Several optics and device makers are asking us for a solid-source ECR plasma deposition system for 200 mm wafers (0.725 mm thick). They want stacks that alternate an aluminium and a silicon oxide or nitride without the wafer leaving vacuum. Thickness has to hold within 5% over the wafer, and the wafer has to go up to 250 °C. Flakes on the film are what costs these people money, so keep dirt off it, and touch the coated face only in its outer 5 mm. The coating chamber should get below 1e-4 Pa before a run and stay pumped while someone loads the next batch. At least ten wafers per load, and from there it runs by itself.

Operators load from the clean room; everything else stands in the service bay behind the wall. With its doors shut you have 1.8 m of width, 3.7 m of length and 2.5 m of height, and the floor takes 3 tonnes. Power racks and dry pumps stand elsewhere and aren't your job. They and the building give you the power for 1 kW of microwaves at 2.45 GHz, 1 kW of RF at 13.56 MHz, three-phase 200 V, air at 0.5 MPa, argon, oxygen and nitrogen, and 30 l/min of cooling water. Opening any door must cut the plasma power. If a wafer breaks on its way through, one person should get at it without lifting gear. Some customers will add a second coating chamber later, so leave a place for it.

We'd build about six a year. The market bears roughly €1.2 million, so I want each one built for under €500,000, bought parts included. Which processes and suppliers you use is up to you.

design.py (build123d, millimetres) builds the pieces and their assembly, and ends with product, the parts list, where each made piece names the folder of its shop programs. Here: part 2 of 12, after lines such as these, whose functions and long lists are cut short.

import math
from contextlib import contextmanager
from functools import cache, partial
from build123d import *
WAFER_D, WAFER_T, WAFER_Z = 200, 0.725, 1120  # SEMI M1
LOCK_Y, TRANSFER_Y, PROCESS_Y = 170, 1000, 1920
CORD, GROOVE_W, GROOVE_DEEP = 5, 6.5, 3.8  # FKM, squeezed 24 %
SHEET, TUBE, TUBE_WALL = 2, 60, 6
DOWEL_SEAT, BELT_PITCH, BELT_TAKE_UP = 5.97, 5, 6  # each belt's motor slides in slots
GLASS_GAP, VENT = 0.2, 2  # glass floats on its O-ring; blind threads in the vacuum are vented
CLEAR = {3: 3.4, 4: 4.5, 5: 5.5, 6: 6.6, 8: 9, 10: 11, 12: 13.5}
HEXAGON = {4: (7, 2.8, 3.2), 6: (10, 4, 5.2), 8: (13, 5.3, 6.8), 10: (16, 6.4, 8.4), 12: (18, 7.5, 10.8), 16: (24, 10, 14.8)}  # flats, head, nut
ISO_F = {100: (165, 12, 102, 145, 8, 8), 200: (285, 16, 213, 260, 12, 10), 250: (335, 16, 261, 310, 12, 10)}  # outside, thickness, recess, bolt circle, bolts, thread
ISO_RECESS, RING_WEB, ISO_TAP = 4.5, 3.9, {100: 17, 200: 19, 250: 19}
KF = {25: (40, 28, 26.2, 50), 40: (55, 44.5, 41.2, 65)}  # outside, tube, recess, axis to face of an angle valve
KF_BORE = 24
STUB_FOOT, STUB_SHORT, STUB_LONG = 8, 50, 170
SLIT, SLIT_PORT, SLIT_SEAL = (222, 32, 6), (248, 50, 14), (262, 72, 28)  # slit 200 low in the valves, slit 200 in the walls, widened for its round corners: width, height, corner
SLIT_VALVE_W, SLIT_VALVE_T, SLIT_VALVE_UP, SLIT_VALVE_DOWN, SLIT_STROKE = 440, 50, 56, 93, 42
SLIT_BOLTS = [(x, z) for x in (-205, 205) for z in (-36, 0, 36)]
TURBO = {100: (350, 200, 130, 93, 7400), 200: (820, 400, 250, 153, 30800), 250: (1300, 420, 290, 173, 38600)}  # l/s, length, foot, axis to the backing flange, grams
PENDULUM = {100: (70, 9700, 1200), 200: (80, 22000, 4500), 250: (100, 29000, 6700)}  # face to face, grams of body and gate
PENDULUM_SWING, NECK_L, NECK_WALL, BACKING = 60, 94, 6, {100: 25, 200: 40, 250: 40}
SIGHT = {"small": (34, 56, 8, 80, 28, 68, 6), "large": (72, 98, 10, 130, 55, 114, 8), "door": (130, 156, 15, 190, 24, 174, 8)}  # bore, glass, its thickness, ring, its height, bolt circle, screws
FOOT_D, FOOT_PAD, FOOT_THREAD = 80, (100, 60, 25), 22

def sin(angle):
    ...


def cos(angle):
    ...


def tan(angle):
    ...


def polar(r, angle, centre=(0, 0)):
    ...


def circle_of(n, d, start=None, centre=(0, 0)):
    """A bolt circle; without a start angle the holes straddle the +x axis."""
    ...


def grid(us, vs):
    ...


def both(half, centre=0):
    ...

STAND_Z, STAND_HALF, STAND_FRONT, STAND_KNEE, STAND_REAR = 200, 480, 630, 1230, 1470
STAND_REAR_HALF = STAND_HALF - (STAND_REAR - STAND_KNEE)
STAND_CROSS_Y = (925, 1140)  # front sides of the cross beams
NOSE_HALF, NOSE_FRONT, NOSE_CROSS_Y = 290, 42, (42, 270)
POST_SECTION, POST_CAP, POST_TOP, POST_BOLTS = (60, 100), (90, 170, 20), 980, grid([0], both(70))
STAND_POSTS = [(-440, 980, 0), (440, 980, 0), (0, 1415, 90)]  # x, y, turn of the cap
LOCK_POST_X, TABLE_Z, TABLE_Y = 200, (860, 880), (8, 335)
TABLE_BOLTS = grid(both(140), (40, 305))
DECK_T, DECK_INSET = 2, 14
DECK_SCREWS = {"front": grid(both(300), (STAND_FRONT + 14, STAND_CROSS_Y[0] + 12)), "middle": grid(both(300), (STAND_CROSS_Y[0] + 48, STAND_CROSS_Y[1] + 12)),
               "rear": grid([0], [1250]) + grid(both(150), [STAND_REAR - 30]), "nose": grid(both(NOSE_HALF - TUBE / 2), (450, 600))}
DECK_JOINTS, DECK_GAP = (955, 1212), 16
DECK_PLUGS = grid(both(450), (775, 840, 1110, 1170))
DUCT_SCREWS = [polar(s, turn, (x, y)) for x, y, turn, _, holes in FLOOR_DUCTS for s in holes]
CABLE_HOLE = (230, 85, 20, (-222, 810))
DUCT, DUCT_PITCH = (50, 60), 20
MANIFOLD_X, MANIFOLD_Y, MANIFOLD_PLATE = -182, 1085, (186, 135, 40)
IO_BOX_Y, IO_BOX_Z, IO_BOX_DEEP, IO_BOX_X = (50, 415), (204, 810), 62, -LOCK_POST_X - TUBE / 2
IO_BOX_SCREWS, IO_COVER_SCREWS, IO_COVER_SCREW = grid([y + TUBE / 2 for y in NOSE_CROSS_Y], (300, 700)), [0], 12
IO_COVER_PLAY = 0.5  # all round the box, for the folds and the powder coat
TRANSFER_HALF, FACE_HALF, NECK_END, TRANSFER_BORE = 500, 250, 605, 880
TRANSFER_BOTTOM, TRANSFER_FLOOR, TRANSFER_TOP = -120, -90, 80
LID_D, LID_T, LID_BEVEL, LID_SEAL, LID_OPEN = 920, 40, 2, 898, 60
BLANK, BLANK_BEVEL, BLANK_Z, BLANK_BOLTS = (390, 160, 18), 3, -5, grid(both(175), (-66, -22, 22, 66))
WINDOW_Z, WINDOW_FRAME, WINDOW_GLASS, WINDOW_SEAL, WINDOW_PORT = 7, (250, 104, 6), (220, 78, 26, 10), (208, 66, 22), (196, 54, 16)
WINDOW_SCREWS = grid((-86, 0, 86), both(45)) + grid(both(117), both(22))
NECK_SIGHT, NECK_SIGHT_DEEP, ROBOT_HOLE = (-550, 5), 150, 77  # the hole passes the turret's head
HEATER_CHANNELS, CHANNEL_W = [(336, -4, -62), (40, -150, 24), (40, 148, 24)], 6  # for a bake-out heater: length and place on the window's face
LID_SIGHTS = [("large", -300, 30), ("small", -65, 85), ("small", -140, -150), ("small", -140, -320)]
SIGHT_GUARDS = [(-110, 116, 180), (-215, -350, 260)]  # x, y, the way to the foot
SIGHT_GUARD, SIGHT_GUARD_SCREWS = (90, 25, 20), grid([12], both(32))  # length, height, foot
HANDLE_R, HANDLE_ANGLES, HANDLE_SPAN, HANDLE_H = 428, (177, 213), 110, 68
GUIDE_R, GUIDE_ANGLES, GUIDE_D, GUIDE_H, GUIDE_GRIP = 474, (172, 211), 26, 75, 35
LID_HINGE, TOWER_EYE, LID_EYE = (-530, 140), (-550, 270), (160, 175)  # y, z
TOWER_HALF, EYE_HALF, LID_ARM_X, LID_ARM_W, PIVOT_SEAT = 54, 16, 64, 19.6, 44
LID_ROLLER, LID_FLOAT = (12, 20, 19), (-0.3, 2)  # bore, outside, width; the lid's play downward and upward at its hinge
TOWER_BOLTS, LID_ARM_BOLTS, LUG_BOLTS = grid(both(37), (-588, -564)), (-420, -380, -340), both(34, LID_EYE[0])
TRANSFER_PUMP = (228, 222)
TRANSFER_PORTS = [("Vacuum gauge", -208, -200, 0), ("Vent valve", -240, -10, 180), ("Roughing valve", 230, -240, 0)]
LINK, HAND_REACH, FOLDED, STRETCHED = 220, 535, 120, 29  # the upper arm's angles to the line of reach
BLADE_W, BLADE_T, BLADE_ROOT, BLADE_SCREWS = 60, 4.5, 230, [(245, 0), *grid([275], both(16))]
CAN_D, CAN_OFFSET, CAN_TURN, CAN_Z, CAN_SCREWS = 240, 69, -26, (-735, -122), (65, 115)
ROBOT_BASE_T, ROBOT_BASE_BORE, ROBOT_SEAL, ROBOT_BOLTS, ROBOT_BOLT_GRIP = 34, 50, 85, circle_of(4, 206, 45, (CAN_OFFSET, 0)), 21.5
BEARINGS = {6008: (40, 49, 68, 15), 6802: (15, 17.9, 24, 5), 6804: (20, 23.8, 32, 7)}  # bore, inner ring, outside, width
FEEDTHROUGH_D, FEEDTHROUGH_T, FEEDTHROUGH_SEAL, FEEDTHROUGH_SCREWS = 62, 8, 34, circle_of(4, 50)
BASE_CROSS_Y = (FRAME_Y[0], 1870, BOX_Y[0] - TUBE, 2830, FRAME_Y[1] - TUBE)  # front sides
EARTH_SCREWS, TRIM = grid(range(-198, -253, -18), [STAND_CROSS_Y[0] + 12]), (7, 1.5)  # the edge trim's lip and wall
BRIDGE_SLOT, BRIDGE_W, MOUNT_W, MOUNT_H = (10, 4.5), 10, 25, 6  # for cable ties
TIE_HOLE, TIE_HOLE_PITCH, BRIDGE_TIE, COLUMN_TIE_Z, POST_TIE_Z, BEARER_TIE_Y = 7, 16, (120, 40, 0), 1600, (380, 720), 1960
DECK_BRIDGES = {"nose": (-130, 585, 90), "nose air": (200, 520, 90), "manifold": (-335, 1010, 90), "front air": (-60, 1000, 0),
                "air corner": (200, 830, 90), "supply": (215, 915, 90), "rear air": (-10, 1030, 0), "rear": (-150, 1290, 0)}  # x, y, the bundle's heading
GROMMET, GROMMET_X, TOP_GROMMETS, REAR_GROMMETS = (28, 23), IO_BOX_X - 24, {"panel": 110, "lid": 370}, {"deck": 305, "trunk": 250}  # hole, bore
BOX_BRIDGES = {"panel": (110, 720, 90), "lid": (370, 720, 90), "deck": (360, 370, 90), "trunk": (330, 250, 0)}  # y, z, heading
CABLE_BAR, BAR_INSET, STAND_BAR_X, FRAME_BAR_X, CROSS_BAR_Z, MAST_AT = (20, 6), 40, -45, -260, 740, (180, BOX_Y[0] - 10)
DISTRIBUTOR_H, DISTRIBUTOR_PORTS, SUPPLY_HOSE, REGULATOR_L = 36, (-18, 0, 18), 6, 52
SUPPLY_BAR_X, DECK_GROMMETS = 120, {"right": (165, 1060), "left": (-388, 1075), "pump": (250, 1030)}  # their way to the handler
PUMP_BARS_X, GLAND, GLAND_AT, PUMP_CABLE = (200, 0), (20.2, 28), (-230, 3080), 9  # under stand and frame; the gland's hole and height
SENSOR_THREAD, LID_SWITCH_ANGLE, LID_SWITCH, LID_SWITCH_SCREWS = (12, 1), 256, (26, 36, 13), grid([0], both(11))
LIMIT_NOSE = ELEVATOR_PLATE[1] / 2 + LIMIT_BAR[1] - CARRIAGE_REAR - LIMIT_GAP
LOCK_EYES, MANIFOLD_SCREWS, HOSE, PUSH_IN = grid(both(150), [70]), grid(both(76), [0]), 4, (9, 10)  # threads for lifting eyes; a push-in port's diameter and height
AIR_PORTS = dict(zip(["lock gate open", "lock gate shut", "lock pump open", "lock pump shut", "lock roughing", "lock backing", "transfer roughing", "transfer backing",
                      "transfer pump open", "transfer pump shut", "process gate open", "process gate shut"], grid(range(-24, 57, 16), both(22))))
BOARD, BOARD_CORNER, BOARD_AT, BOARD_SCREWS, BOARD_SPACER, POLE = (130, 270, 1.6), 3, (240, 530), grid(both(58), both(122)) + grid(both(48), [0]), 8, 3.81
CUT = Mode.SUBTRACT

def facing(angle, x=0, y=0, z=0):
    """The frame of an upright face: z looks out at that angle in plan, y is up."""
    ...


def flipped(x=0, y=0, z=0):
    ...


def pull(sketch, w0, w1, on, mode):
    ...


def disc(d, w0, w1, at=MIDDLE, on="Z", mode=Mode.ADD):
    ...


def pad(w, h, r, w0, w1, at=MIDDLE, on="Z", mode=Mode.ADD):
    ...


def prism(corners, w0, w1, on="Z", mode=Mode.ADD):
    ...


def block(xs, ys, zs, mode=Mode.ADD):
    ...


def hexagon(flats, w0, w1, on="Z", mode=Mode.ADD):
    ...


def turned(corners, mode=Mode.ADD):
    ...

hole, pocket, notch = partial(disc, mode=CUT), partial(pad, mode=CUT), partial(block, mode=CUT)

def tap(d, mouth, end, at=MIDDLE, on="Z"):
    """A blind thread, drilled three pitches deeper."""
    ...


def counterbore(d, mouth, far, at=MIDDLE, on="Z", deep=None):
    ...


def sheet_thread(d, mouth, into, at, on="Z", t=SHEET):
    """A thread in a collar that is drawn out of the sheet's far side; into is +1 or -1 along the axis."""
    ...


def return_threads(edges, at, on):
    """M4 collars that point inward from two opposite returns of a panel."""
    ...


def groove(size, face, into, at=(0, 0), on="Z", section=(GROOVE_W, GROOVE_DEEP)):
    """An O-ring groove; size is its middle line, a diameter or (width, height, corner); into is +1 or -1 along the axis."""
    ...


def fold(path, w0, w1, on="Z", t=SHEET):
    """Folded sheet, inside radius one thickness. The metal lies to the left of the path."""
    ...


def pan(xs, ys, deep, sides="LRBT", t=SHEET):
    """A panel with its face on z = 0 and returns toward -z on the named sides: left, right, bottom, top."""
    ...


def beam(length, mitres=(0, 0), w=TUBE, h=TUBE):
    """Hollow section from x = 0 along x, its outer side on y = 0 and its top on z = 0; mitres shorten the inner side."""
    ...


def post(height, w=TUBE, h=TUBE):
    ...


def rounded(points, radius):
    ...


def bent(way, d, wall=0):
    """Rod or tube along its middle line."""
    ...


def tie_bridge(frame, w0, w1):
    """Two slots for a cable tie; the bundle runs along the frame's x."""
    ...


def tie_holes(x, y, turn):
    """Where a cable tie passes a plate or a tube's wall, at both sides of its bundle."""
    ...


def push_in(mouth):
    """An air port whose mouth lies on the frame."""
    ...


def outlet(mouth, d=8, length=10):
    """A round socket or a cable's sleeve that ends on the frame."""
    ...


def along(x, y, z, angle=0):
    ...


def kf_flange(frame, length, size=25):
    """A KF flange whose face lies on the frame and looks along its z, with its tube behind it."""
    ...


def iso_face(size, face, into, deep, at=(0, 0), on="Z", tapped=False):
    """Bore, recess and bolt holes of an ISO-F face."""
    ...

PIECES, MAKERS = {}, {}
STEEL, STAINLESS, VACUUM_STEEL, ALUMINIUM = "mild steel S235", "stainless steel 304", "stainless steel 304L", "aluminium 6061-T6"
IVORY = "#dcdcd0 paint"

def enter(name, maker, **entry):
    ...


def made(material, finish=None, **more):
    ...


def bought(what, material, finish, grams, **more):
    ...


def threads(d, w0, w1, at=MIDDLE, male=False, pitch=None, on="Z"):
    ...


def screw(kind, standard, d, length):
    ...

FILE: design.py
cap, button, bolt, grub = (partial(screw, *kind) for kind in (("Cap screw", "ISO4762"), ("Button screw", "ISO7380"), ("Bolt", "ISO4017"), ("Set screw", "ISO4026")))


def make_nut(d):
    with BuildPart() as piece:
        hexagon(HEXAGON[d][0], 0, HEXAGON[d][2])
        hole(d, 0, HEXAGON[d][2])
    return piece.part


def nut(d):
    return enter(f"Nut M{d}", partial(make_nut, d), bought=f"ISO4032 M{d}", material=STAINLESS, finish="stainless")


def make_shoulder_screw(length):
    with BuildPart() as piece:
        turned([(0, -15), (5, -15), (5, 0), (5.98, 0), (5.98, length), (9, length), (9, length + 8), (0, length + 8)])
        hexagon(6, length + 3, length + 8, mode=CUT)
    return piece.part


def shoulder_screw(length):
    return enter(f"Shoulder screw 12x{length}", partial(make_shoulder_screw, length), bought=f"stainless shoulder screw 12 x {length}, thread M10 x 15",
                 material=STAINLESS, finish="stainless", grams=25 + length, threads=threads(10, 0, -15, male=True))


def make_sleeve(bore, outside, length):
    with BuildPart() as piece:
        disc(outside, 0, length)
        hole(bore, 0, length)
    return piece.part


def make_race(seat, track, width, play):
    """The balls are drawn as a rib on the outer ring, which runs in a groove of the inner."""
    r, (low, high) = track / 2 + play, both(width / 5 - play, width / 2)
    with BuildPart() as piece:
        turned([(seat / 2, 0), (r, 0), (r, low), (r - 0.7, low), (r - 0.7, high), (r, high), (r, width), (seat / 2, width)])
    return piece.part


def two_rings(name, what, bore, track, outside, width, **more):
    """The outer and the inner ring of a bearing or a seal cartridge."""
    return (enter(f"{name} outer", partial(make_race, outside, track, width, 0.02), bought=what, **more),
            enter(f"{name} inner", partial(make_race, bore, track, width, 0), bought=what, **more))


def bearing(number):
    return two_rings(f"Bearing {number}", f"BEARING {number}", *BEARINGS[number])


def vacuum_bearing(number):
    what = f"vacuum ball bearing {number}, stainless 440C, shielded, with PFPE grease"
    return two_rings(f"Vacuum bearing {number}", what, *BEARINGS[number], material="stainless steel 440C", finish="stainless")


def fluid_seal(bore, sleeve, outside, width):
    """It slides in on its own O-rings, which drive the sleeve; the case is clamped between a shoulder and a bearing's ring."""
    what = f"magnetic-fluid seal cartridge {bore} x {outside} x {width}, with its O-rings"
    return two_rings(f"Fluid seal {bore}", what, bore, sleeve, outside, width, material="stainless steel 430", finish="stainless")


def make_o_ring(size, cord=CORD, deep=GROOVE_DEEP):
    """Lies in its groove below z = 0 and stands proud by its squeeze."""
    with BuildPart() as piece:
        level = cord / 2 - deep
        if isinstance(size, tuple):
            with BuildLine() as path:
                FilletPolyline(*[(a * size[0] / 2, b * size[1] / 2, level) for a, b in ((1, -1), (1, 1), (-1, 1), (-1, -1))], radius=size[2], close=True)
            with BuildSketch(Plane(path.wire() @ 0, z_dir=path.wire() % 0)):
                Circle(cord / 2)
            sweep(path=path.wire())
        else:
            with Locations((0, 0, level)):
                Torus(size / 2, cord / 2)
    return piece.part


def o_ring(size):
    mean = 2 * (size[0] + size[1] - (4 - math.pi) * size[2]) / math.pi if isinstance(size, tuple) else size
    name = f"O ring {size[0]}x{size[1]}" if isinstance(size, tuple) else f"O ring {size - CORD}"
    return enter(name, partial(make_o_ring, size), bought=f"O-ring FKM {round(mean - CORD)} x {CORD}", material="rubber FKM", finish="black rubber", grams=round(mean * 0.115, 1))


def make_levelling_foot(height):
    with BuildPart() as piece:
        turned([(0, 0), (FOOT_D / 2, 0), (FOOT_D / 2, 6), (14, 20), (8, 20), (8, height), (0, height)])
        hexagon(22, 20, 32)
        hexagon(HEXAGON[16][0], height - FOOT_THREAD - 13, height - FOOT_THREAD)  # its lock nut
    return piece.part


def levelling_foot(height):
    return enter(f"Levelling foot {height}", partial(make_levelling_foot, height), bought=f"levelling foot M16, {height} high, base 80, 15 kN",
                 material=STAINLESS, finish="stainless", grams=650, threads=threads(16, height - FOOT_THREAD, height, male=True))


def make_centring_ring(lip, bore, seat):
    with BuildPart() as piece:
        web = RING_WEB / 2
        turned([(bore / 2, -web - 2), (lip / 2, -web - 2), (lip / 2, -web), (seat / 2 + 5.6, -web, 1.5), (seat / 2 + 5.6, web, 1.5), (lip / 2, web), (lip / 2, web + 2), (bore / 2, web + 2)])
    return piece.part


def centring_ring(size):
    name, sizes = (f"KF{size}", (size + 1, size - 1, size + 3)) if size in KF else (f"ISO{size}", (ISO_F[size][2] - 0.3, ISO_F[size][2] - 3, ISO_F[size][2] + 5))
    return enter(f"Centring ring {name}", partial(make_centring_ring, *sizes), bought=f"centering ring {name}, stainless with FKM O-ring",
                 material=STAINLESS, finish="stainless", grams=round(0.7 * size))


def make_clamp_half(size, side):
    rim, r = RING_WEB / 2 + 3, KF[size][0] / 2
    with BuildPart() as piece:
        turned([(r - 4, -8), (r + 7.5, -8), (r + 7.5, 8), (r - 4, 8), (r - 4, rim + 4 * tan(15)), (r + 2, rim - 2 * tan(15)), (r + 2, 2 * tan(15) - rim), (r - 4, -rim - 4 * tan(15))])
        block((-r - 15, -r - 6), both(6), both(6))
        block((r + 6, r + 22), both(10), both(6))
        notch(both(r + 30), (0, -side * (r + 30)), both(10))
        if side > 0:
            pad(5, 24, 2, 10, 26, [(r + 16, 0)], "Y")
    return piece.part


def clamp_half(size, side):
    return enter(f"{'Wing' if side > 0 else 'Plain'} clamp half KF{size}", partial(make_clamp_half, size, side),
                 bought=f"two-piece clamp for KF{size} flanges, with a wing screw", material="aluminium", finish="aluminium", grams=size + 9 + 4 * side)


def pump_neck(size):
    """Welded to its chamber from the inside, with an ISO-F flange."""
    outside, thick, recess, *_ = ISO_F[size]
    bore, back = recess / 2 - 1, NECK_L - thick
    turned([(bore, 0), (bore + NECK_WALL, 0), (bore + NECK_WALL, back, 2), (outside / 2, back), (outside / 2, NECK_L), (bore, NECK_L)])
    iso_face(size, NECK_L, -1, NECK_L)


@made(ALUMINIUM)
def make_lock_pump_neck():
    with BuildPart() as piece:
        pump_neck(100)
    return piece.part


@made(ALUMINIUM)
def make_transfer_pump_neck():
    with BuildPart() as piece:
        pump_neck(200)
    return piece.part


def turbo_socket(size):
    _, length, foot, *_ = TURBO[size]
    return facing(90, 0, foot / 2 + 30, 0.85 * length)


def make_turbo_pump(size):
    (outside, thick, recess, *_), (_, length, foot, reach, _) = ISO_F[size], TURBO[size]
    with BuildPart() as piece:
        turned([(0, 0), (outside / 2, 0), (outside / 2, thick), (recess / 2 + 3, thick), (recess / 2 + 3, 0.4 * length), (foot / 2, 0.5 * length), (foot / 2, length, 6), (0, length)])
        iso_face(size, 0, 1, 25)
        backing = facing(0, reach + 15, 0, 0.7 * length)
        kf_flange(backing, reach + 25 - foot / 2, BACKING[size])
        pad(50, 36, 4, foot / 2 - 10, foot / 2 + 14, [(0, 0.85 * length)], "Y")
        outlet(turbo_socket(size), 23, 16)  # M23
    return piece.part


def pendulum_points(size):
    """The gate's pivot and its parked centre."""
    arm = ISO_F[size][2] + 35
    return polar(arm, 90 - PENDULUM_SWING), (0, arm)


def pendulum_ports(size):
    x, y = pendulum_points(size)[0]
    return [Pos(x + offset, y, PENDULUM[size][0] + 90 + PUSH_IN[1]) for offset in both(12)]


def pendulum_socket(size):
    """Of the gate's two end switches."""
    x, y = pendulum_points(size)[0]
    return Pos(x, y + 20, PENDULUM[size][0] + 100)


def make_pendulum_body(size):
    (outside, _, recess, *_), thick = ISO_F[size], PENDULUM[size][0]
    pivot, parked = pendulum_points(size)

    def swept(grow, z0, z1, mode):
        with BuildSketch() as sketch:
            with BuildLine(mode=Mode.PRIVATE) as way:
                CenterArc(pivot, parked[1], 270 - PENDULUM_SWING, -PENDULUM_SWING)
            SlotArc(way.wire(), recess + 18 + 2 * grow)
            with Locations(pivot):
                Circle(24 + grow)
            Polygon(polar(24 + grow, 90 - PENDULUM_SWING - 90, pivot), polar(24 + grow, PENDULUM_SWING, pivot), polar(24 + grow, PENDULUM_SWING, parked), polar(24 + grow, -PENDULUM_SWING), align=None)
        pull(sketch.sketch, z0, z1, "Z", mode)

    with BuildPart() as piece:
        disc(outside, 0, thick)
        swept(10, 12, thick - 12, Mode.ADD)
        disc(64, thick - 12, thick + 90, [pivot])  # air actuator
        for port in pendulum_ports(size):
            push_in(port)
        outlet(pendulum_socket(size))
        swept(0, thick / 2 - 11, thick / 2 + 11, CUT)
        hole(20.1, thick / 2, thick + 40, [pivot])
        for face, into in ((0, 1), (thick, -1)):
            iso_face(size, face, into, thick, tapped=True)
    return piece.part


def make_pendulum_gate(size):
    thick, (pivot, parked) = PENDULUM[size][0], pendulum_points(size)
    with BuildPart() as piece:
        disc(ISO_F[size][2] + 12, thick / 2 - 10.5, thick / 2 + 10.5)
        pad(parked[1] + 40, 40, 20, thick / 2 - 6, thick / 2 + 6, [(parked[1] / 2, 0)], Rot(0, 0, 90 - PENDULUM_SWING))
        disc(20, thick / 2, thick + 39.9, [pivot])
    return piece.part


SLIT_VALVE = "slit valve 32 x 222 with air cylinder and two 24 V end switches, through-bolted"
SLIT_AIR, SLIT_SOCKET = [flipped(-52, y, 2 - PUSH_IN[1]) for y in (-185, -215)], flipped(-52, -250, -8)


@bought(SLIT_VALVE, "aluminium", "aluminium", 8700)
def make_slit_valve_body():
    with BuildPart() as piece:
        block(both(SLIT_VALVE_W / 2), (-SLIT_VALVE_DOWN, SLIT_VALVE_UP), (0, SLIT_VALVE_T))
        block(both(148), (-SLIT_VALVE_DOWN - 14, -SLIT_VALVE_DOWN), (0, SLIT_VALVE_T))  # bonnet
        block(both(66), (-270, -SLIT_VALVE_DOWN), (2, SLIT_VALVE_T - 2))  # air cylinder
        outlet(SLIT_SOCKET)
        for port in SLIT_AIR:
            push_in(port)
        notch(both(124), (-24 - SLIT_STROKE, 24), (12, SLIT_VALVE_T - 12))
        hole(16.1, -240, 0, [(0, SLIT_VALVE_T / 2)], "Y")
        pocket(*SLIT, 0, SLIT_VALVE_T)
        hole(CLEAR[8], 0, SLIT_VALVE_T, SLIT_BOLTS)
    return piece.part


@bought(SLIT_VALVE, "aluminium", "aluminium", 900)
def make_slit_valve_gate():
    with BuildPart() as piece:
        pad(SLIT[0] + 20, 48, 6, 12.5, SLIT_VALVE_T - 12.5)
        disc(16, -190, 0, [(0, SLIT_VALVE_T / 2)], "Y")
    return piece.part


def kf_stub(length):
    """KF25, with a thick foot that takes the heat of its weld to the chamber."""
    disc(KF[25][0], 0, STUB_FOOT)
    kf_flange(Pos(0, 0, length), length)
    hole(KF_BORE, 0, STUB_FOOT)


def feedthrough_seat(frame, deep):
    hole(KF_BORE, -deep, 0, on=frame)
    groove(FEEDTHROUGH_SEAL, 0, -1, on=frame)
    tap(5, 0, -10, FEEDTHROUGH_SCREWS, frame)


@made(ALUMINIUM)
def make_port_stub():
    with BuildPart() as piece:
        kf_stub(STUB_SHORT)
    return piece.part


@made(ALUMINIUM)
def make_long_port_stub():
    with BuildPart() as piece:
        kf_stub(STUB_LONG)
    return piece.part


GAUGE_SOCKET = Pos(0, 0, 125)


@bought("vacuum gauge KF25, wide range, cold cathode, 24 V 2 W", STAINLESS, "#e4e6e6 paint", 604)
def make_vacuum_gauge():
    with BuildPart() as piece:
        kf_flange(flipped(), 30)
        pad(46, 46, 14, 30, 100)
        disc(18, 100, 115)
        outlet(GAUGE_SOCKET, 12)
    return piece.part


def valve_port(size=25, angle=180):
    """On the side of an angle valve's actuator."""
    return facing(angle, *polar((size + 15) / 2 + PUSH_IN[1], angle), KF[size][3] + size + 35)


def valve_body(size):
    leg = KF[size][3]
    disc(size + 18, leg - size, leg + size)
    kf_flange(flipped(), leg - size + 1, size)
    pad(size + 15, size + 15, 5, leg + size, leg + size + 50)
    hole(size - 1, 0, leg + size // 2)


def angle_valve(size=25):
    leg = KF[size][3]
    valve_body(size)
    kf_flange(facing(0, leg, 0, leg), leg - 15, size)
    hole(size - 3, 0, leg, [(0, leg)], "X")


def make_backing_valve(size):
    with BuildPart() as piece:
        angle_valve(size)
        push_in(valve_port(size))
    return piece.part


def backing_valve(size):
    return enter(f"Backing valve KF{size}", partial(make_backing_valve, size), bought=f"compact backing angle valve KF{size}, pneumatic, normally shut",
                 material=STAINLESS, finish="aluminium", grams={25: 400, 40: 950}[size])


@bought("compact roughing angle valve KF25, pneumatic, normally shut", STAINLESS, "aluminium", 400)
def make_roughing_valve():
    with BuildPart() as piece:
        angle_valve()
        push_in(valve_port())
    return piece.part


VENT_INLET = facing(0, 42, 0, KF[25][3])


@bought("vacuum vent valve KF25 with filter, relief and a 6 mm nitrogen inlet, solenoid 24 V 8 W, normally shut", STAINLESS, "#d8bc10 paint", 450)
def make_vent_valve():
    with BuildPart() as piece:
        valve_body(25)
        hexagon(17, -26, -8, VENT_INLET)
        outlet(VENT_INLET, 13)
        hole(SUPPLY_HOSE - 2, -VENT_INLET.position.X, 0, on=VENT_INLET)
        outlet(valve_port(angle=90))
    return piece.part


def sight_seal(size):
    return sum(SIGHT[size][:2]) // 2


def sight_seat(size, frame, deep):
    bore, *_, pcd, n = SIGHT[size]
    hole(bore, -deep, 0, on=frame)
    groove(sight_seal(size), 0, -1, on=frame)
    tap(5, 0, -12, circle_of(n, pcd), frame)


def sight_ring(size):
    bore, glass, thick, outside, high, pcd, n = SIGHT[size]
    turned([(glass / 2 + 0.5, 0), (outside / 2, 0), (outside / 2, high - 1), (outside / 2 - 1, high), (bore / 2 + 9, high), (bore / 2 + 5, thick + 3),
            (bore / 2 + 5, thick + GLASS_GAP), (glass / 2 + 0.5, thick + GLASS_GAP)])
    hole(CLEAR[5], 0, high, circle_of(n, pcd))


@made(ALUMINIUM)
def make_small_sight_ring():
    with BuildPart() as piece:
        sight_ring("small")
    return piece.part


@made(ALUMINIUM)
def make_large_sight_ring():
    with BuildPart() as piece:
        sight_ring("large")
    return piece.part


@made(ALUMINIUM)
def make_door_sight_ring():
    with BuildPart() as piece:
        sight_ring("door")
    return piece.part


def make_sight_glass(size):
    with BuildPart() as piece:
        disc(SIGHT[size][1], 0, SIGHT[size][2])
    return piece.part


def clamp_slit(bore, outside, z0, z1):
    """A hub's slit, with the screw that draws it shut."""
    screw_at = [((bore + outside) / 4, (z0 + z1) / 2)]
    notch((0, outside), both(0.6), (z0, z1))
    disc(3, -1, 1, screw_at, "Y")
    hole(3.6, -outside, -4, screw_at, "Y")


def pulley_teeth(d):
    return round(math.pi * d / BELT_PITCH)


def make_timing_pulley(d, bore):
    with BuildPart() as piece:
        turned([(bore / 2, 0), (d / 2 + 3, 0), (d / 2 + 3, 2), (d / 2, 2), (d / 2, 18), (d / 2 + 3, 18), (d / 2 + 3, 20), (bore / 2 + 4, 20), (bore / 2 + 4, 28), (bore / 2, 28)])
        hole(3, 2, 18, circle_of(pulley_teeth(d), d - 1.2))
        clamp_slit(bore, bore + 8, 20, 28)
    return piece.part


def timing_pulley(d, bore):
    return enter(f"Timing pulley {d}x{bore}", partial(make_timing_pulley, d, bore), bought=f"timing pulley 5M, {pulley_teeth(d)} teeth, 15 wide, clamp hub, bore {bore}",
                 material="aluminium", finish="aluminium", grams=round((d * d - bore * bore) / 20))


def make_belt(d0, d1, span, width, thick):
    """Lies on a wheel at the origin and on another at x = span."""
    lean = math.degrees(math.acos((d0 - d1) / 2 / span))
    with BuildPart() as piece:
        with BuildSketch():
            for grow, mode in ((thick, Mode.ADD), (0, CUT)):
                a, b = d0 / 2 + grow, d1 / 2 + grow
                with BuildLine():
                    first = ThreePointArc(polar(a, lean), (-a, 0), polar(a, -lean))
                    second = ThreePointArc(polar(b, -lean, (span, 0)), (span + b, 0), polar(b, lean, (span, 0)))
                    Line(first @ 1, second @ 0)
                    Line(second @ 1, first @ 0)
                make_face(mode=mode)
        extrude(amount=width)
    return piece.part


def make_coupling(d0, d1):
    with BuildPart() as piece:
        turned([(0, 0), (16, 0), (16, 13), (13, 13), (13, 27), (16, 27), (16, 40), (0, 40)])
        hole(d0, 0, 20)
        hole(d1, 20, 40)
        clamp_slit(d0, 32, 0, 13)
        clamp_slit(d1, 32, 27, 40)
    return piece.part


def coupling(d0, d1):
    return enter(f"Coupling {d0}x{d1}", partial(make_coupling, d0, d1), bought=f"bellows coupling 32 x 40, clamp hubs {d0} and {d1}", material="aluminium", finish="aluminium", grams=70)


def make_motor_shaft(length):
    with BuildPart() as piece:
        disc(12, -20, length)
    return piece.part


def motor_shaft(case, length):
    return enter(f"{case} shaft", partial(make_motor_shaft, length), bought=PIECES[case]["bought"], material="steel C45", finish="steel", grams=53)


@bought("silicon wafer 200 mm", "silicon", "#5a6070 chrome", 53, prop=True)
def make_wafer():
    with BuildPart() as piece:
        disc(WAFER_D, 0, WAFER_T)
        prism([(0, 1 - WAFER_D / 2), (-2, -1 - WAFER_D / 2), (2, -1 - WAFER_D / 2)], 0, WAFER_T, mode=CUT)
    return piece.part


# ======== Stand
def deck_threads(x0, y0, span):
    """Threads for the deck plates in the top of a beam that starts at x0, y0."""
    hole(4, -TUBE_WALL, 0, [(x - x0, y - y0) for points in (*DECK_SCREWS.values(), DUCT_SCREWS) for x, y in points if 0 < y - y0 < TUBE and 0 < x - x0 < span])


@made(STEEL)
def make_stand_front_beam():
    with BuildPart() as piece:
        beam(2 * STAND_HALF, (45, 45))
        deck_threads(-STAND_HALF, STAND_FRONT, 2 * STAND_HALF)
    return piece.part


@made(STEEL)
def make_stand_side_beam():
    with BuildPart() as piece:
        beam(STAND_KNEE - STAND_FRONT, (45, 22.5))
    return piece.part


@made(STEEL)
def make_stand_corner_beam():
    with BuildPart() as piece:
        beam((STAND_REAR - STAND_KNEE) / cos(45), (22.5, 22.5))
    return piece.part


@made(STEEL)
def make_stand_rear_beam():
    with BuildPart() as piece:
        beam(2 * STAND_REAR_HALF, (22.5, 22.5))
        hole(4, -TUBE_WALL, 0, [(STAND_REAR_HALF - x, STAND_REAR - y) for x, y in DECK_SCREWS["rear"][1:]])
    return piece.part


@made(STEEL)
def make_stand_cross_beam():
    with BuildPart() as piece:
        beam(2 * (STAND_HALF - TUBE))
        deck_threads(TUBE - STAND_HALF, STAND_CROSS_Y[0], 2 * STAND_HALF)
        hole(5, -TUBE_WALL, 0, [(x - TUBE + STAND_HALF, y - STAND_CROSS_Y[0]) for x, y in EARTH_SCREWS])
    return piece.part


@made(STEEL)
def make_stand_spine():
    with BuildPart() as piece:
        beam(STAND_REAR - STAND_CROSS_Y[1] - 2 * TUBE)
        hole(4, -TUBE_WALL, 0, [(DECK_SCREWS["rear"][0][1] - STAND_CROSS_Y[1] - TUBE, TUBE / 2)])
    return piece.part


@made(STEEL)
def make_nose_rail():
    with BuildPart() as piece:
        beam(STAND_FRONT - NOSE_FRONT)
        hole(4, -TUBE_WALL, 0, [(y - NOSE_FRONT, NOSE_HALF - x) for x, y in DECK_SCREWS["nose"] if x > 0])
    return piece.part


@made(STEEL)
def make_nose_cross_beam():
    with BuildPart() as piece:
        beam(2 * (NOSE_HALF - TUBE))
    return piece.part


@made(STEEL)
def make_foot_pad():
    with BuildPart() as piece:
        pad(*FOOT_PAD[:2], 0, 0, FOOT_PAD[2])
        hole(16, 0, FOOT_PAD[2])
    return piece.part


@made(STEEL)
def make_stand_post():
    with BuildPart() as piece:
        post(POST_TOP - STAND_Z, *POST_SECTION)
        hole(4, -POST_SECTION[1] / 2, TUBE_WALL - POST_SECTION[1] / 2, grid([0], range(100, 750, 60)), "Y")  # for cable clips
        hole(4, POST_SECTION[0] / 2 - TUBE_WALL, POST_SECTION[0] / 2, grid([-20], (110, 510)), "X")  # for the duct
    return piece.part


@made(STEEL)
def make_post_cap():
    with BuildPart() as piece:
        pad(*POST_CAP[:2], 8, 0, POST_CAP[2])
        hole(CLEAR[10], 0, POST_CAP[2], POST_BOLTS)
    return piece.part


@made(STEEL)
def make_lock_post():
    with BuildPart() as piece:
        post(TABLE_Z[0] - STAND_Z)
        hole(6, -TUBE / 2, TUBE_WALL - TUBE / 2, [(0, z - STAND_Z) for _, z in IO_BOX_SCREWS[:2]], "X")
        hole(TIE_HOLE, *both(TUBE / 2), [at for z in POST_TIE_Z for at in tie_holes(0, z - STAND_Z, 90)], "Y")
    return piece.part


@made(STEEL, "#a8adb0 paint")
def make_lock_table():
    with BuildPart() as piece:
        thick = TABLE_Z[1] - TABLE_Z[0]
        block(both(LOCK_POST_X + 38), [y - LOCK_Y for y in TABLE_Y], (0, thick))
        pocket(238, 300, 15, 0, thick, [(0, 90)])  # open to the rear, for the elevator
        hole(CLEAR[8], 0, thick, [(x, y - LOCK_Y) for x, y in TABLE_BOLTS])
    return piece.part


def deck(name, corners):
    """A deck plate, drawn about the transfer chamber's axis."""
    prism([(x, y - TRANSFER_Y) for x, y in corners], 0, DECK_T)
    hole(CLEAR[4], 0, DECK_T, [(x, y - TRANSFER_Y) for x, y in DECK_SCREWS[name]])
    hole(18, 0, DECK_T, [(x, y - TRANSFER_Y) for x, y in DECK_PLUGS])
    pocket(POST_SECTION[0] + 20, POST_SECTION[1] + 30, 4, 0, DECK_T, [(x, y - TRANSFER_Y) for x, y, _ in STAND_POSTS])
    for x, y, turn in DECK_BRIDGES.values():
        tie_bridge(along(x, y - TRANSFER_Y, 0, turn), 0, DECK_T)


def oblong(xs, ys):
    return [(xs[0], ys[0]), (xs[1], ys[0]), (xs[1], ys[1]), (xs[0], ys[1])]


DECK_FINISH = "#8c8e8c steel"


@made(STAINLESS, DECK_FINISH)
def make_front_deck():
    with BuildPart() as piece:
        deck("front", oblong(both(STAND_HALF - DECK_INSET), (STAND_FRONT + 6, DECK_JOINTS[0] - DECK_GAP / 2)))
        pocket(*CABLE_HOLE[:3], 0, DECK_T, [(CABLE_HOLE[3][0], CABLE_HOLE[3][1] - TRANSFER_Y)])
        sheet_thread(4, DECK_T, -1, [(x, y - TRANSFER_Y) for x, y in DUCT_SCREWS[2:]])
        hole(CLEAR[4], 0, DECK_T, [(x, y - TRANSFER_Y) for x, y in DUCT_SCREWS[:2]])
        hole(CLEAR[5], 0, DECK_T, [(x, y - TRANSFER_Y) for x, y in EARTH_SCREWS])
    return piece.part


@made(STAINLESS, DECK_FINISH)
def make_middle_deck():
    with BuildPart() as piece:
        deck("middle", oblong(both(STAND_HALF - DECK_INSET), (DECK_JOINTS[0] + DECK_GAP / 2, DECK_JOINTS[1] - DECK_GAP / 2)))
        sheet_thread(4, DECK_T, -1, grid(both(70, MANIFOLD_X), [MANIFOLD_Y + 25 - TRANSFER_Y]))
        hole(GROMMET[0], 0, DECK_T, [(x, y - TRANSFER_Y) for x, y in DECK_GROMMETS.values()])
    return piece.part


@made(STAINLESS, DECK_FINISH)
def make_rear_deck():
    with BuildPart() as piece:
        front, wide, narrow, rear = DECK_JOINTS[1] + DECK_GAP / 2, STAND_HALF - DECK_INSET, STAND_REAR_HALF - 5, STAND_REAR - DECK_INSET
        deck("rear", [(-wide, front), (wide, front), (wide, STAND_KNEE - 5), (narrow, rear), (-narrow, rear), (-wide, STAND_KNEE - 5)])
    return piece.part


@made(STAINLESS, DECK_FINISH)
def make_nose_deck():
    with BuildPart() as piece:
        deck("nose", oblong(both(NOSE_HALF - DECK_INSET), (NOSE_CROSS_Y[1] + TUBE + 10, STAND_FRONT - 10)))
    return piece.part


def make_duct_base(length, holes, gaps):
    """gaps: where fingers are broken out for a branch: side, from, to."""
    with BuildPart() as piece:
        block((0, length), both(DUCT[0] / 2), (0, DUCT[1] - 2))
        notch((0, length), both(DUCT[0] / 2 - 2), (2, DUCT[1]))
        pocket(7, DUCT[1] - 24, 0, -DUCT[0], DUCT[0], grid(range(DUCT_PITCH, length - 9, DUCT_PITCH), [DUCT[1] / 2]), "Y")
        hole(CLEAR[4], 0, 2, grid(holes, [0]))
        for side, *span in gaps:
            notch(span, (0, side * DUCT[0]), (2, DUCT[1]))
    return piece.part


def make_duct_cover(length):
    with BuildPart() as piece:
        block((0, length), both(DUCT[0] / 2 + 1.5), (DUCT[1] - 8, DUCT[1]))
        notch((0, length), both(DUCT[0] / 2), (0, DUCT[1] - 2))
    return piece.part


@made("steel DC01", "#e8e8e4 paint")
def make_manifold_bracket():
    with BuildPart() as piece:
        wide, high, foot = MANIFOLD_PLATE
        fold([(0, high), (0, 0), (foot, 0)], *both(wide / 2), "X")
        hole(CLEAR[4], 0, SHEET, grid(both(70), [25]))
        sheet_thread(4, 0, 1, [(x, 75) for x, _ in MANIFOLD_SCREWS], "Y")
    return piece.part


G18 = (9.73, 0.907)
MANIFOLD_LEAD, MANIFOLD_INLET = facing(180, -93, -28, 16), facing(0, 83, 28, 16)


@bought("solenoid valve manifold, eight stations for 5/2 or twin 3/2 valves, 24 V 0.5 W each, 4 mm push-in ports, silenced exhaust, and a pressure switch that opens under 0.4 MPa", "aluminium", "#c4c8c8 plastic", 900,
        threads=threads(G18[0], 83, 75, [(28, 16)], pitch=G18[1], on="X"))
def make_air_manifold():
    with BuildPart() as piece:
        pad(166, 90, 3, 0, 8)
        pad(14, 84, 1, 8, 30, grid(range(-56, 57, 16), [0]))
        pad(18, 30, 2, 8, 30, [(-74, -28), (74, 28)])
        outlet(MANIFOLD_LEAD, 12)
        pad(16, 26, 2, 8, 38, [(74, -28)])  # the pressure switch, wired into the manifold's lead
        for x, y in AIR_PORTS.values():
            push_in(Pos(x, y, 30 + PUSH_IN[1]))
        disc(PUSH_IN[0], 30, 34, grid((-56, -40), both(22)))  # plugs of the spare stations
        hole(G18[0], -9, 0, on=MANIFOLD_INLET)
        hole(CLEAR[4], 0, 8, MANIFOLD_SCREWS)
    return piece.part


@bought("miniature air filter and regulator G1/8, set to 0.5 MPa, with a swivel nipple and a 6 mm push-in inlet", "aluminium", "#c4c8c8 plastic",
        140, threads=threads(G18[0], 0, -7, male=True, pitch=G18[1]))
def make_air_regulator():
    """The air flows along -z."""
    with BuildPart() as piece:
        disc(G18[0], -7, 0)
        hexagon(14, 0, 14)
        pad(26, 26, 3, 14, 40)
        disc(22, -58, 45, [(0, 27)], "Y")  # bowl and knob
        disc(12, 40, REGULATOR_L)
        hole(4, -7, REGULATOR_L)
    return piece.part


def cable_bar(length):
    """Welded to a frame; cables and hoses are tied to it."""
    block(both(CABLE_BAR[0] / 2), (0, length), (-CABLE_BAR[1], 0))


@made(STEEL)
def make_short_cable_bar():
    with BuildPart() as piece:
        cable_bar(STAND_REAR - NOSE_CROSS_Y[1] - 2 * BAR_INSET)
    return piece.part


@made(STEEL)
def make_long_cable_bar():
    with BuildPart() as piece:
        cable_bar(BASE_CROSS_Y[3] - BASE_CROSS_Y[0])
    return piece.part


@bought("edge trim, U section for 2 mm sheet, 600 long", "rubber EPDM", "black rubber", 20)
def make_edge_trim():
    (w, h, r, _), (lip, wall) = CABLE_HOLE, TRIM
    with BuildPart() as piece:
        pad(w, h, r, 0, DECK_T)
        for z0, z1 in ((-wall, 0), (DECK_T, DECK_T + wall)):
            pad(w + 2 * lip, h + 2 * lip, r + lip, z0, z1)
        pocket(w - 2 * wall, h - 2 * wall, r - wall, -wall, DECK_T + wall)
    return piece.part


def make_grommet(seat, bore, sheet):
    r = seat / 2
    with BuildPart() as piece:
        turned([(bore / 2, -2, 1.5), (r + 2, -2, 1), (r + 2, 0), (r, 0), (r, sheet), (r + 2, sheet), (r + 2, sheet + 2, 1), (bore / 2, sheet + 2, 1.5)])
    return piece.part


def grommet(seat, bore, sheet):
    return enter(f"Grommet {seat}", partial(make_grommet, seat, bore, sheet), bought=f"rubber grommet for a {seat} mm hole, {seat} x {bore}, {sheet} mm panel",
                 material="rubber EPDM", finish="black rubber", grams=round(seat * (sheet + 4) / 60))


@bought("snap-in cable gland M20 with strain relief, for cables of 7 to 13 mm and sheet of 1 to 4 mm", "PA6", "#8d979e plastic", 12)
def make_cable_gland():
    with BuildPart() as piece:
        seat, high = GLAND
        turned([(8, -8), (9, -8), (11, -SHEET), (seat / 2 - 0.1, -SHEET), (seat / 2 - 0.1, 0), (11.5, 0), (11.5, high, 5),
                (PUMP_CABLE / 2, high), (PUMP_CABLE / 2, high - 12), (8, high - 16)])
        for z in (0, 10):
            hexagon(25, z, z + 6)
        hole(16, 0, high - 16)
        hole(PUMP_CABLE, 0, high)
    return piece.part


@bought("self-adhesive cable tie base 25 x 25", "PA6", "white plastic", 2)
def make_tie_base():
    with BuildPart() as piece:
        pad(MOUNT_W, MOUNT_W, 3, 0, 2)
        pad(12, 8, 1, 2, MOUNT_H)
        notch(both(3), both(4), (2, 4))
    return piece.part


@made("FR4", "#1c6a38 plastic")
def make_interface_board():
    with BuildPart() as piece:
        pad(*BOARD[:2], BOARD_CORNER, 0, BOARD[2])
        hole(3.2, 0, BOARD[2], BOARD_SCREWS)
    return piece.part


STANDOFF_SEAT = 4.2


def make_board_standoff():
    with BuildPart() as piece:
        disc(STANDOFF_SEAT, 0, SHEET + BOARD_SPACER)
        hole(3, 0, SHEET + BOARD_SPACER)
    return piece.part


enter("Board standoff", make_board_standoff, bought=f"STANDOFF M3x{SHEET + BOARD_SPACER}")


def io_box_size(less=0):
    return both((IO_BOX_Y[1] - IO_BOX_Y[0]) / 2 - less), both((IO_BOX_Z[1] - IO_BOX_Z[0]) / 2 - less)

@made("steel DC01", IVORY)
def make_terminal_box():
    with BuildPart() as piece:
        pan(*io_box_size(SHEET), IO_BOX_DEEP - 4)
        hole(CLEAR[6], -SHEET, 0, [(y - sum(IO_BOX_Y) / 2, z - sum(IO_BOX_Z) / 2) for y, z in IO_BOX_SCREWS])
        return_threads(io_box_size(SHEET)[0], grid(IO_COVER_SCREWS, [IO_COVER_SCREW - IO_BOX_DEEP]), "X")
        y0, z0, (across, upright), level = sum(IO_BOX_Y) / 2, sum(IO_BOX_Z) / 2, io_box_size(), GROMMET_X - IO_BOX_X
        hole(STANDOFF_SEAT, -SHEET, 0, [(BOARD_AT[0] + u - y0, BOARD_AT[1] + v - z0) for u, v in BOARD_SCREWS])
        hole(GROMMET[0], 0, upright[1], [(y - y0, level) for y in TOP_GROMMETS.values()], "Y")
        hole(GROMMET[0], 0, across[1], [(z - z0, level) for z in REAR_GROMMETS.values()], "X")
        for y, z, turn in BOX_BRIDGES.values():
            tie_bridge(along(y - y0, z - z0, 0, turn), -SHEET, 0)
    return piece.part


@made("steel DC01", IVORY)
def make_terminal_box_cover():
    with BuildPart() as piece:
        pan(*io_box_size(-IO_COVER_PLAY), 20)
        hole(CLEAR[4], *io_box_size(-IO_COVER_PLAY)[0], grid(IO_COVER_SCREWS, [-IO_COVER_SCREW]), "X")
    return piece.part


# ======== Transfer chamber
WINDOW_FACE = facing(225, *polar((TRANSFER_HALF + FACE_HALF) * cos(45), 225), WINDOW_Z)
BLANK_FACES = [facing(180, -TRANSFER_HALF), facing(0, TRANSFER_HALF)]
GATE_FACES = [facing(-90, 0, -NECK_END), facing(90, 0, TRANSFER_HALF)]
LID_SWITCH_SEAT = Rot(0, 0, LID_SWITCH_ANGLE) * Pos(LID_D / 2 + 2 + LID_SWITCH[0] / 2, 0, TRANSFER_TOP)
NECK_FACE = facing(180, -FACE_HALF, *NECK_SIGHT)
WAFER_SENSORS = grid([-BLADE_W], both(HAND_REACH + 2 * LINK * cos(FOLDED)))  # beside the blade, under the wafer that waits at either gate
TRANSFER_SIDE = [(FACE_HALF, -NECK_END, 4), (FACE_HALF, -TRANSFER_HALF, 22), (TRANSFER_HALF, -FACE_HALF, 4), (TRANSFER_HALF, FACE_HALF, 4), (FACE_HALF, TRANSFER_HALF, 4)]
TRANSFER_OUTLINE = TRANSFER_SIDE + [(-x, y, r) for x, y, r in TRANSFER_SIDE[::-1]]
WINDOW_SEAT, WINDOW_SEAT_DEEP = (WINDOW_GLASS[0] + 1, WINDOW_GLASS[1] + 1, WINDOW_GLASS[2]), WINDOW_GLASS[3] + GLASS_GAP


@made(ALUMINIUM, threads=threads(8, TRANSFER_HALF, TRANSFER_HALF - 18, SLIT_BOLTS, on="Y"))
def make_transfer_chamber():
    with BuildPart() as piece:
        prism(TRANSFER_OUTLINE, TRANSFER_BOTTOM, TRANSFER_TOP)
        hole(TRANSFER_BORE, TRANSFER_FLOOR, TRANSFER_TOP)
        groove(LID_SEAL, TRANSFER_TOP, -1)
        for face in BLANK_FACES + GATE_FACES:
            pocket(*SLIT_PORT, -200, 0, on=face)
            groove(SLIT_SEAL, 0, -1, on=face)
        for face in BLANK_FACES:
            tap(12, 0, -26, BLANK_BOLTS, face * Pos(0, BLANK_Z))  # they take the swivel eyes by which it is slung
        for face in BLANK_FACES + GATE_FACES:
            tap(8, 0, -18, SLIT_BOLTS, face)  # beside the blanks they wait for a second chamber's slit valve
        pocket(*WINDOW_PORT, -120, 0, on=WINDOW_FACE)
        pocket(*WINDOW_SEAT, -WINDOW_SEAT_DEEP, 0, on=WINDOW_FACE)
        groove(WINDOW_SEAL, -WINDOW_SEAT_DEEP, -1, on=WINDOW_FACE)
        tap(5, 0, -12, WINDOW_SCREWS, WINDOW_FACE)
        for length, *at in HEATER_CHANNELS:
            pocket(length, CHANNEL_W, CHANNEL_W / 2, -CHANNEL_W / 2, 0, [tuple(at)], WINDOW_FACE)
        sight_seat("small", NECK_FACE, NECK_SIGHT_DEEP)
        hole(ROBOT_HOLE, TRANSFER_BOTTOM, TRANSFER_FLOOR)
        tap(8, TRANSFER_BOTTOM, TRANSFER_BOTTOM + 17, ROBOT_BOLTS, Rot(0, 0, CAN_TURN))
        hole(ISO_F[200][2] - 2, TRANSFER_BOTTOM, TRANSFER_FLOOR, [TRANSFER_PUMP])
        hole(KF_BORE, TRANSFER_BOTTOM, TRANSFER_FLOOR, [(x, y) for _, x, y, _ in TRANSFER_PORTS])
        for x, y, turn in STAND_POSTS:
            tap(10, TRANSFER_BOTTOM, TRANSFER_BOTTOM + 17, POST_BOLTS, Pos(x, y - TRANSFER_Y) * Rot(0, 0, turn))
        tap(10, TRANSFER_TOP, TRANSFER_TOP - 22, TOWER_BOLTS)
        tap(8, TRANSFER_TOP, TRANSFER_TOP - 18, [polar(GUIDE_R, a) for a in GUIDE_ANGLES])
        tap(4, 0, -9, LID_SWITCH_SCREWS, LID_SWITCH_SEAT)
        hole(SENSOR_THREAD[0], TRANSFER_BOTTOM, TRANSFER_FLOOR, WAFER_SENSORS)
    return piece.part


@made(ALUMINIUM)
def make_transfer_lid():
    with BuildPart() as piece:
        turned([(0, 0), (LID_D / 2, 0), (LID_D / 2, LID_T - LID_BEVEL), (LID_D / 2 - LID_BEVEL, LID_T), (0, LID_T)])
        for size, x, y in LID_SIGHTS:
            sight_seat(size, Pos(x, y, LID_T), LID_T)
        for angle in HANDLE_ANGLES:
            tap(6, LID_T, LID_T - 14, grid([HANDLE_R], both(HANDLE_SPAN / 2)), Rot(0, 0, angle))
        for x, y, turn in SIGHT_GUARDS:
            tap(4, LID_T, LID_T - 9, SIGHT_GUARD_SCREWS, along(x, y, 0, turn))
        tap(8, LID_T, LID_T - 17, grid(both(LID_ARM_X), LID_ARM_BOLTS))
        tap(10, LID_T, LID_T - 22, grid([0], LUG_BOLTS))
    return piece.part


@made(ALUMINIUM)
def make_port_blank():
    with BuildPart() as piece:
        pad(*BLANK[:2], 0, 0, BLANK[2])
        chamfer(piece.edges().group_by(Axis.Z)[-1], BLANK_BEVEL)
        hole(CLEAR[12], 0, BLANK[2], BLANK_BOLTS)
    return piece.part


@made(STAINLESS)
def make_side_window_frame():
    with BuildPart() as piece:
        pad(*WINDOW_FRAME[:2], 3, 0, WINDOW_FRAME[2])
        pocket(WINDOW_SEAL[0] + 2, WINDOW_SEAL[1] + 2, WINDOW_SEAL[2], 0, WINDOW_FRAME[2])
        hole(CLEAR[5], 0, WINDOW_FRAME[2], WINDOW_SCREWS)
    return piece.part


@made("borosilicate glass 3.3", "clear")
def make_side_window():
    with BuildPart() as piece:
        pad(*WINDOW_GLASS[:3], 0, WINDOW_GLASS[3])
    return piece.part


@bought("bow handle 110 x 68, screwed from the front", "aluminium", "black paint", 170)
def make_lid_handle():
    with BuildPart() as piece:
        half = HANDLE_SPAN / 2
        bent(rounded([(0, -half, 0), (0, -half, HANDLE_H), (0, half, HANDLE_H), (0, half, 0)], 24), 19)
        counterbore(6, HANDLE_H + 10, 0, grid([0], both(half)), deep=HANDLE_H - 8)
    return piece.part


@made(STAINLESS)
def make_lid_guide():
    with BuildPart() as piece:
        turned([(0, 0), (GUIDE_D / 2, 0), (GUIDE_D / 2, GUIDE_H - 8), (GUIDE_D / 2 - 3, GUIDE_H), (0, GUIDE_H)])
        counterbore(8, GUIDE_H, 0, deep=GUIDE_H - GUIDE_GRIP)
    return piece.part


@made(ALUMINIUM)
def make_hinge_tower():
    """About the lid's hinge."""
    with BuildPart() as piece:
        foot, eye = TRANSFER_TOP - LID_HINGE[1], (TOWER_EYE[0] - LID_HINGE[0], TOWER_EYE[1] - LID_HINGE[1])
        prism([(-70, foot), (20, foot), (20, 20, 15), (-20, 20, 15), (-20, foot + 25, 4.5), (-70, foot + 25)], *both(TOWER_HALF), "X")
        prism([(-70, foot), (20, foot), (20, 5), (eye[0] + 18, eye[1] + 18, 14), (eye[0] - 22, eye[1] + 18, 14), (-70, foot + 25)], *both(EYE_HALF), "X")
        hole(10, *both(EYE_HALF), [eye], "X")
        for side in (-1, 1):
            hole(12, side * TOWER_HALF, side * PIVOT_SEAT, on="X")  # the pivot's shoulder bears the springs' pull, not its thread
            tap(10, side * PIVOT_SEAT, side * (PIVOT_SEAT - 18), on="X")
        hole(CLEAR[10], foot, foot + 25, [(x, y - LID_HINGE[0]) for x, y in TOWER_BOLTS])
    return piece.part


@made(STAINLESS)
def make_lid_arm():
    """Its slot lets the lid lie level on the unsqueezed seal, and sink with it as the chamber is pumped."""
    with BuildPart() as piece:
        end = LID_ARM_BOLTS[-1] - LID_HINGE[0] + 18
        heel = [((TRANSFER_TOP - LID_HINGE[1] - z * cos(LID_OPEN)) / sin(LID_OPEN), z) for z in (20, -20)]  # stands on the chamber when the lid is open
        prism([*heel, (end, -20), (end, 20, 4)], *both(LID_ARM_W / 2), "X")
        slot = LID_ROLLER[1] + 0.1
        pocket(slot, slot + LID_FLOAT[1] - LID_FLOAT[0], slot / 2, *both(LID_ARM_W / 2), [(0, -sum(LID_FLOAT) / 2)], "X")
        counterbore(8, 20, -20, [(0, y - LID_HINGE[0]) for y in LID_ARM_BOLTS], deep=18)
    return piece.part


@bought("plain roller 12 x 20 x 19, stainless, lined with PTFE", STAINLESS, "stainless", 29)
def make_hinge_roller():
    return make_sleeve(*LID_ROLLER)


@made(STAINLESS)
def make_lid_lug():
    with BuildPart() as piece:
        foot = TRANSFER_TOP + LID_T - LID_EYE[1]
        prism([(-48, foot), (48, foot), (48, foot + 15), (18, foot + 15, 6.5), (18, 18, 16), (-18, 18, 16), (-18, foot + 15, 6.5), (-48, foot + 15)], *both(EYE_HALF), "X")
        hole(10, *both(EYE_HALF), on="X")
        hole(CLEAR[10], foot, foot + 15, [(0, y - LID_EYE[0]) for y in LUG_BOLTS])
    return piece.part


def strut_length(angle):
    y, z = (a - b for a, b in zip(LID_EYE, LID_HINGE))
    return math.dist((LID_HINGE[0] + y * cos(angle) - z * sin(angle), LID_HINGE[1] + y * sin(angle) + z * cos(angle)), TOWER_EYE)


STRUT, STRUT_L, STRUT_STROKE = "traction gas spring 36/14, 1300 N, stainless, with friction stop and eyes", strut_length(0), strut_length(0) - strut_length(LID_OPEN)


@bought(STRUT, STAINLESS, "chrome", 1500)
def make_gas_spring_barrel():
    with BuildPart() as piece:
        disc(36, 50 + STRUT_STROKE, STRUT_L - 40)
        disc(14, STRUT_L - 40, STRUT_L - 10)
        disc(28, *both(7.8), [(0, STRUT_L)], "X")
        hole(12, *both(8), [(0, STRUT_L)], "X")
        hole(14.1, 0, STRUT_L - 60)
    return piece.part


@bought(STRUT, STAINLESS, "chrome", 500)
def make_gas_spring_rod():
    with BuildPart() as piece:
        disc(14, 10, 420)
        disc(28, *both(7.8), on="X")
        hole(12, *both(8), on="X")
    return piece.part


@made(STAINLESS)
def make_sight_guard():
    length, high, foot = SIGHT_GUARD
    with BuildPart() as piece:
        fold([(0, high), (0, 0), (foot, 0)], *both(length / 2), "Y")
        hole(CLEAR[4], 0, SHEET, SIGHT_GUARD_SCREWS)
    return piece.part


LID_SWITCH_LEAD, SENSOR_LEAD = facing(-90, 0, -LID_SWITCH[1] / 2 - 6, LID_SWITCH[2] / 2), Pos(0, 0, 28)


@bought("inductive safety switch, flat, 24 V 1 W, two outputs", "PBT", "black plastic", 40)
def make_lid_switch():
    with BuildPart() as piece:
        pad(*LID_SWITCH[:2], 2, 0, LID_SWITCH[2])
        outlet(LID_SWITCH_LEAD, length=6)
        hole(CLEAR[4], 0, LID_SWITCH[2], LID_SWITCH_SCREWS)
    return piece.part


def barrel_sensor(nose, tail):
    """Its lock nut bears on z = 0."""
    disc(SENSOR_THREAD[0], -nose, tail)
    hexagon(17, 0, 4)


@bought("photoelectric sensor M12, reflective, narrow beam, range 100, 24 V 1 W, vacuum-tight, with a sealing nut", STAINLESS, "stainless", 45, threads=threads(12, 0, -30, male=True, pitch=1))
def make_wafer_sensor():
    with BuildPart() as piece:
        barrel_sensor(TRANSFER_FLOOR - TRANSFER_BOTTOM, SENSOR_LEAD.position.Z)
    return piece.part


LIMIT_SOCKET = Pos(0, 0, 13)


@bought("inductive proximity sensor M12, factor 1 (4 mm on aluminium as on steel), 24 V 0.3 W, normally closed, socket M8", STAINLESS, "stainless", 25, threads=threads(12, 0, -30, male=True, pitch=1))
def make_limit_sensor():
    with BuildPart() as piece:
        barrel_sensor(LIMIT_NOSE, 6)
        outlet(LIMIT_SOCKET)
    return piece.part
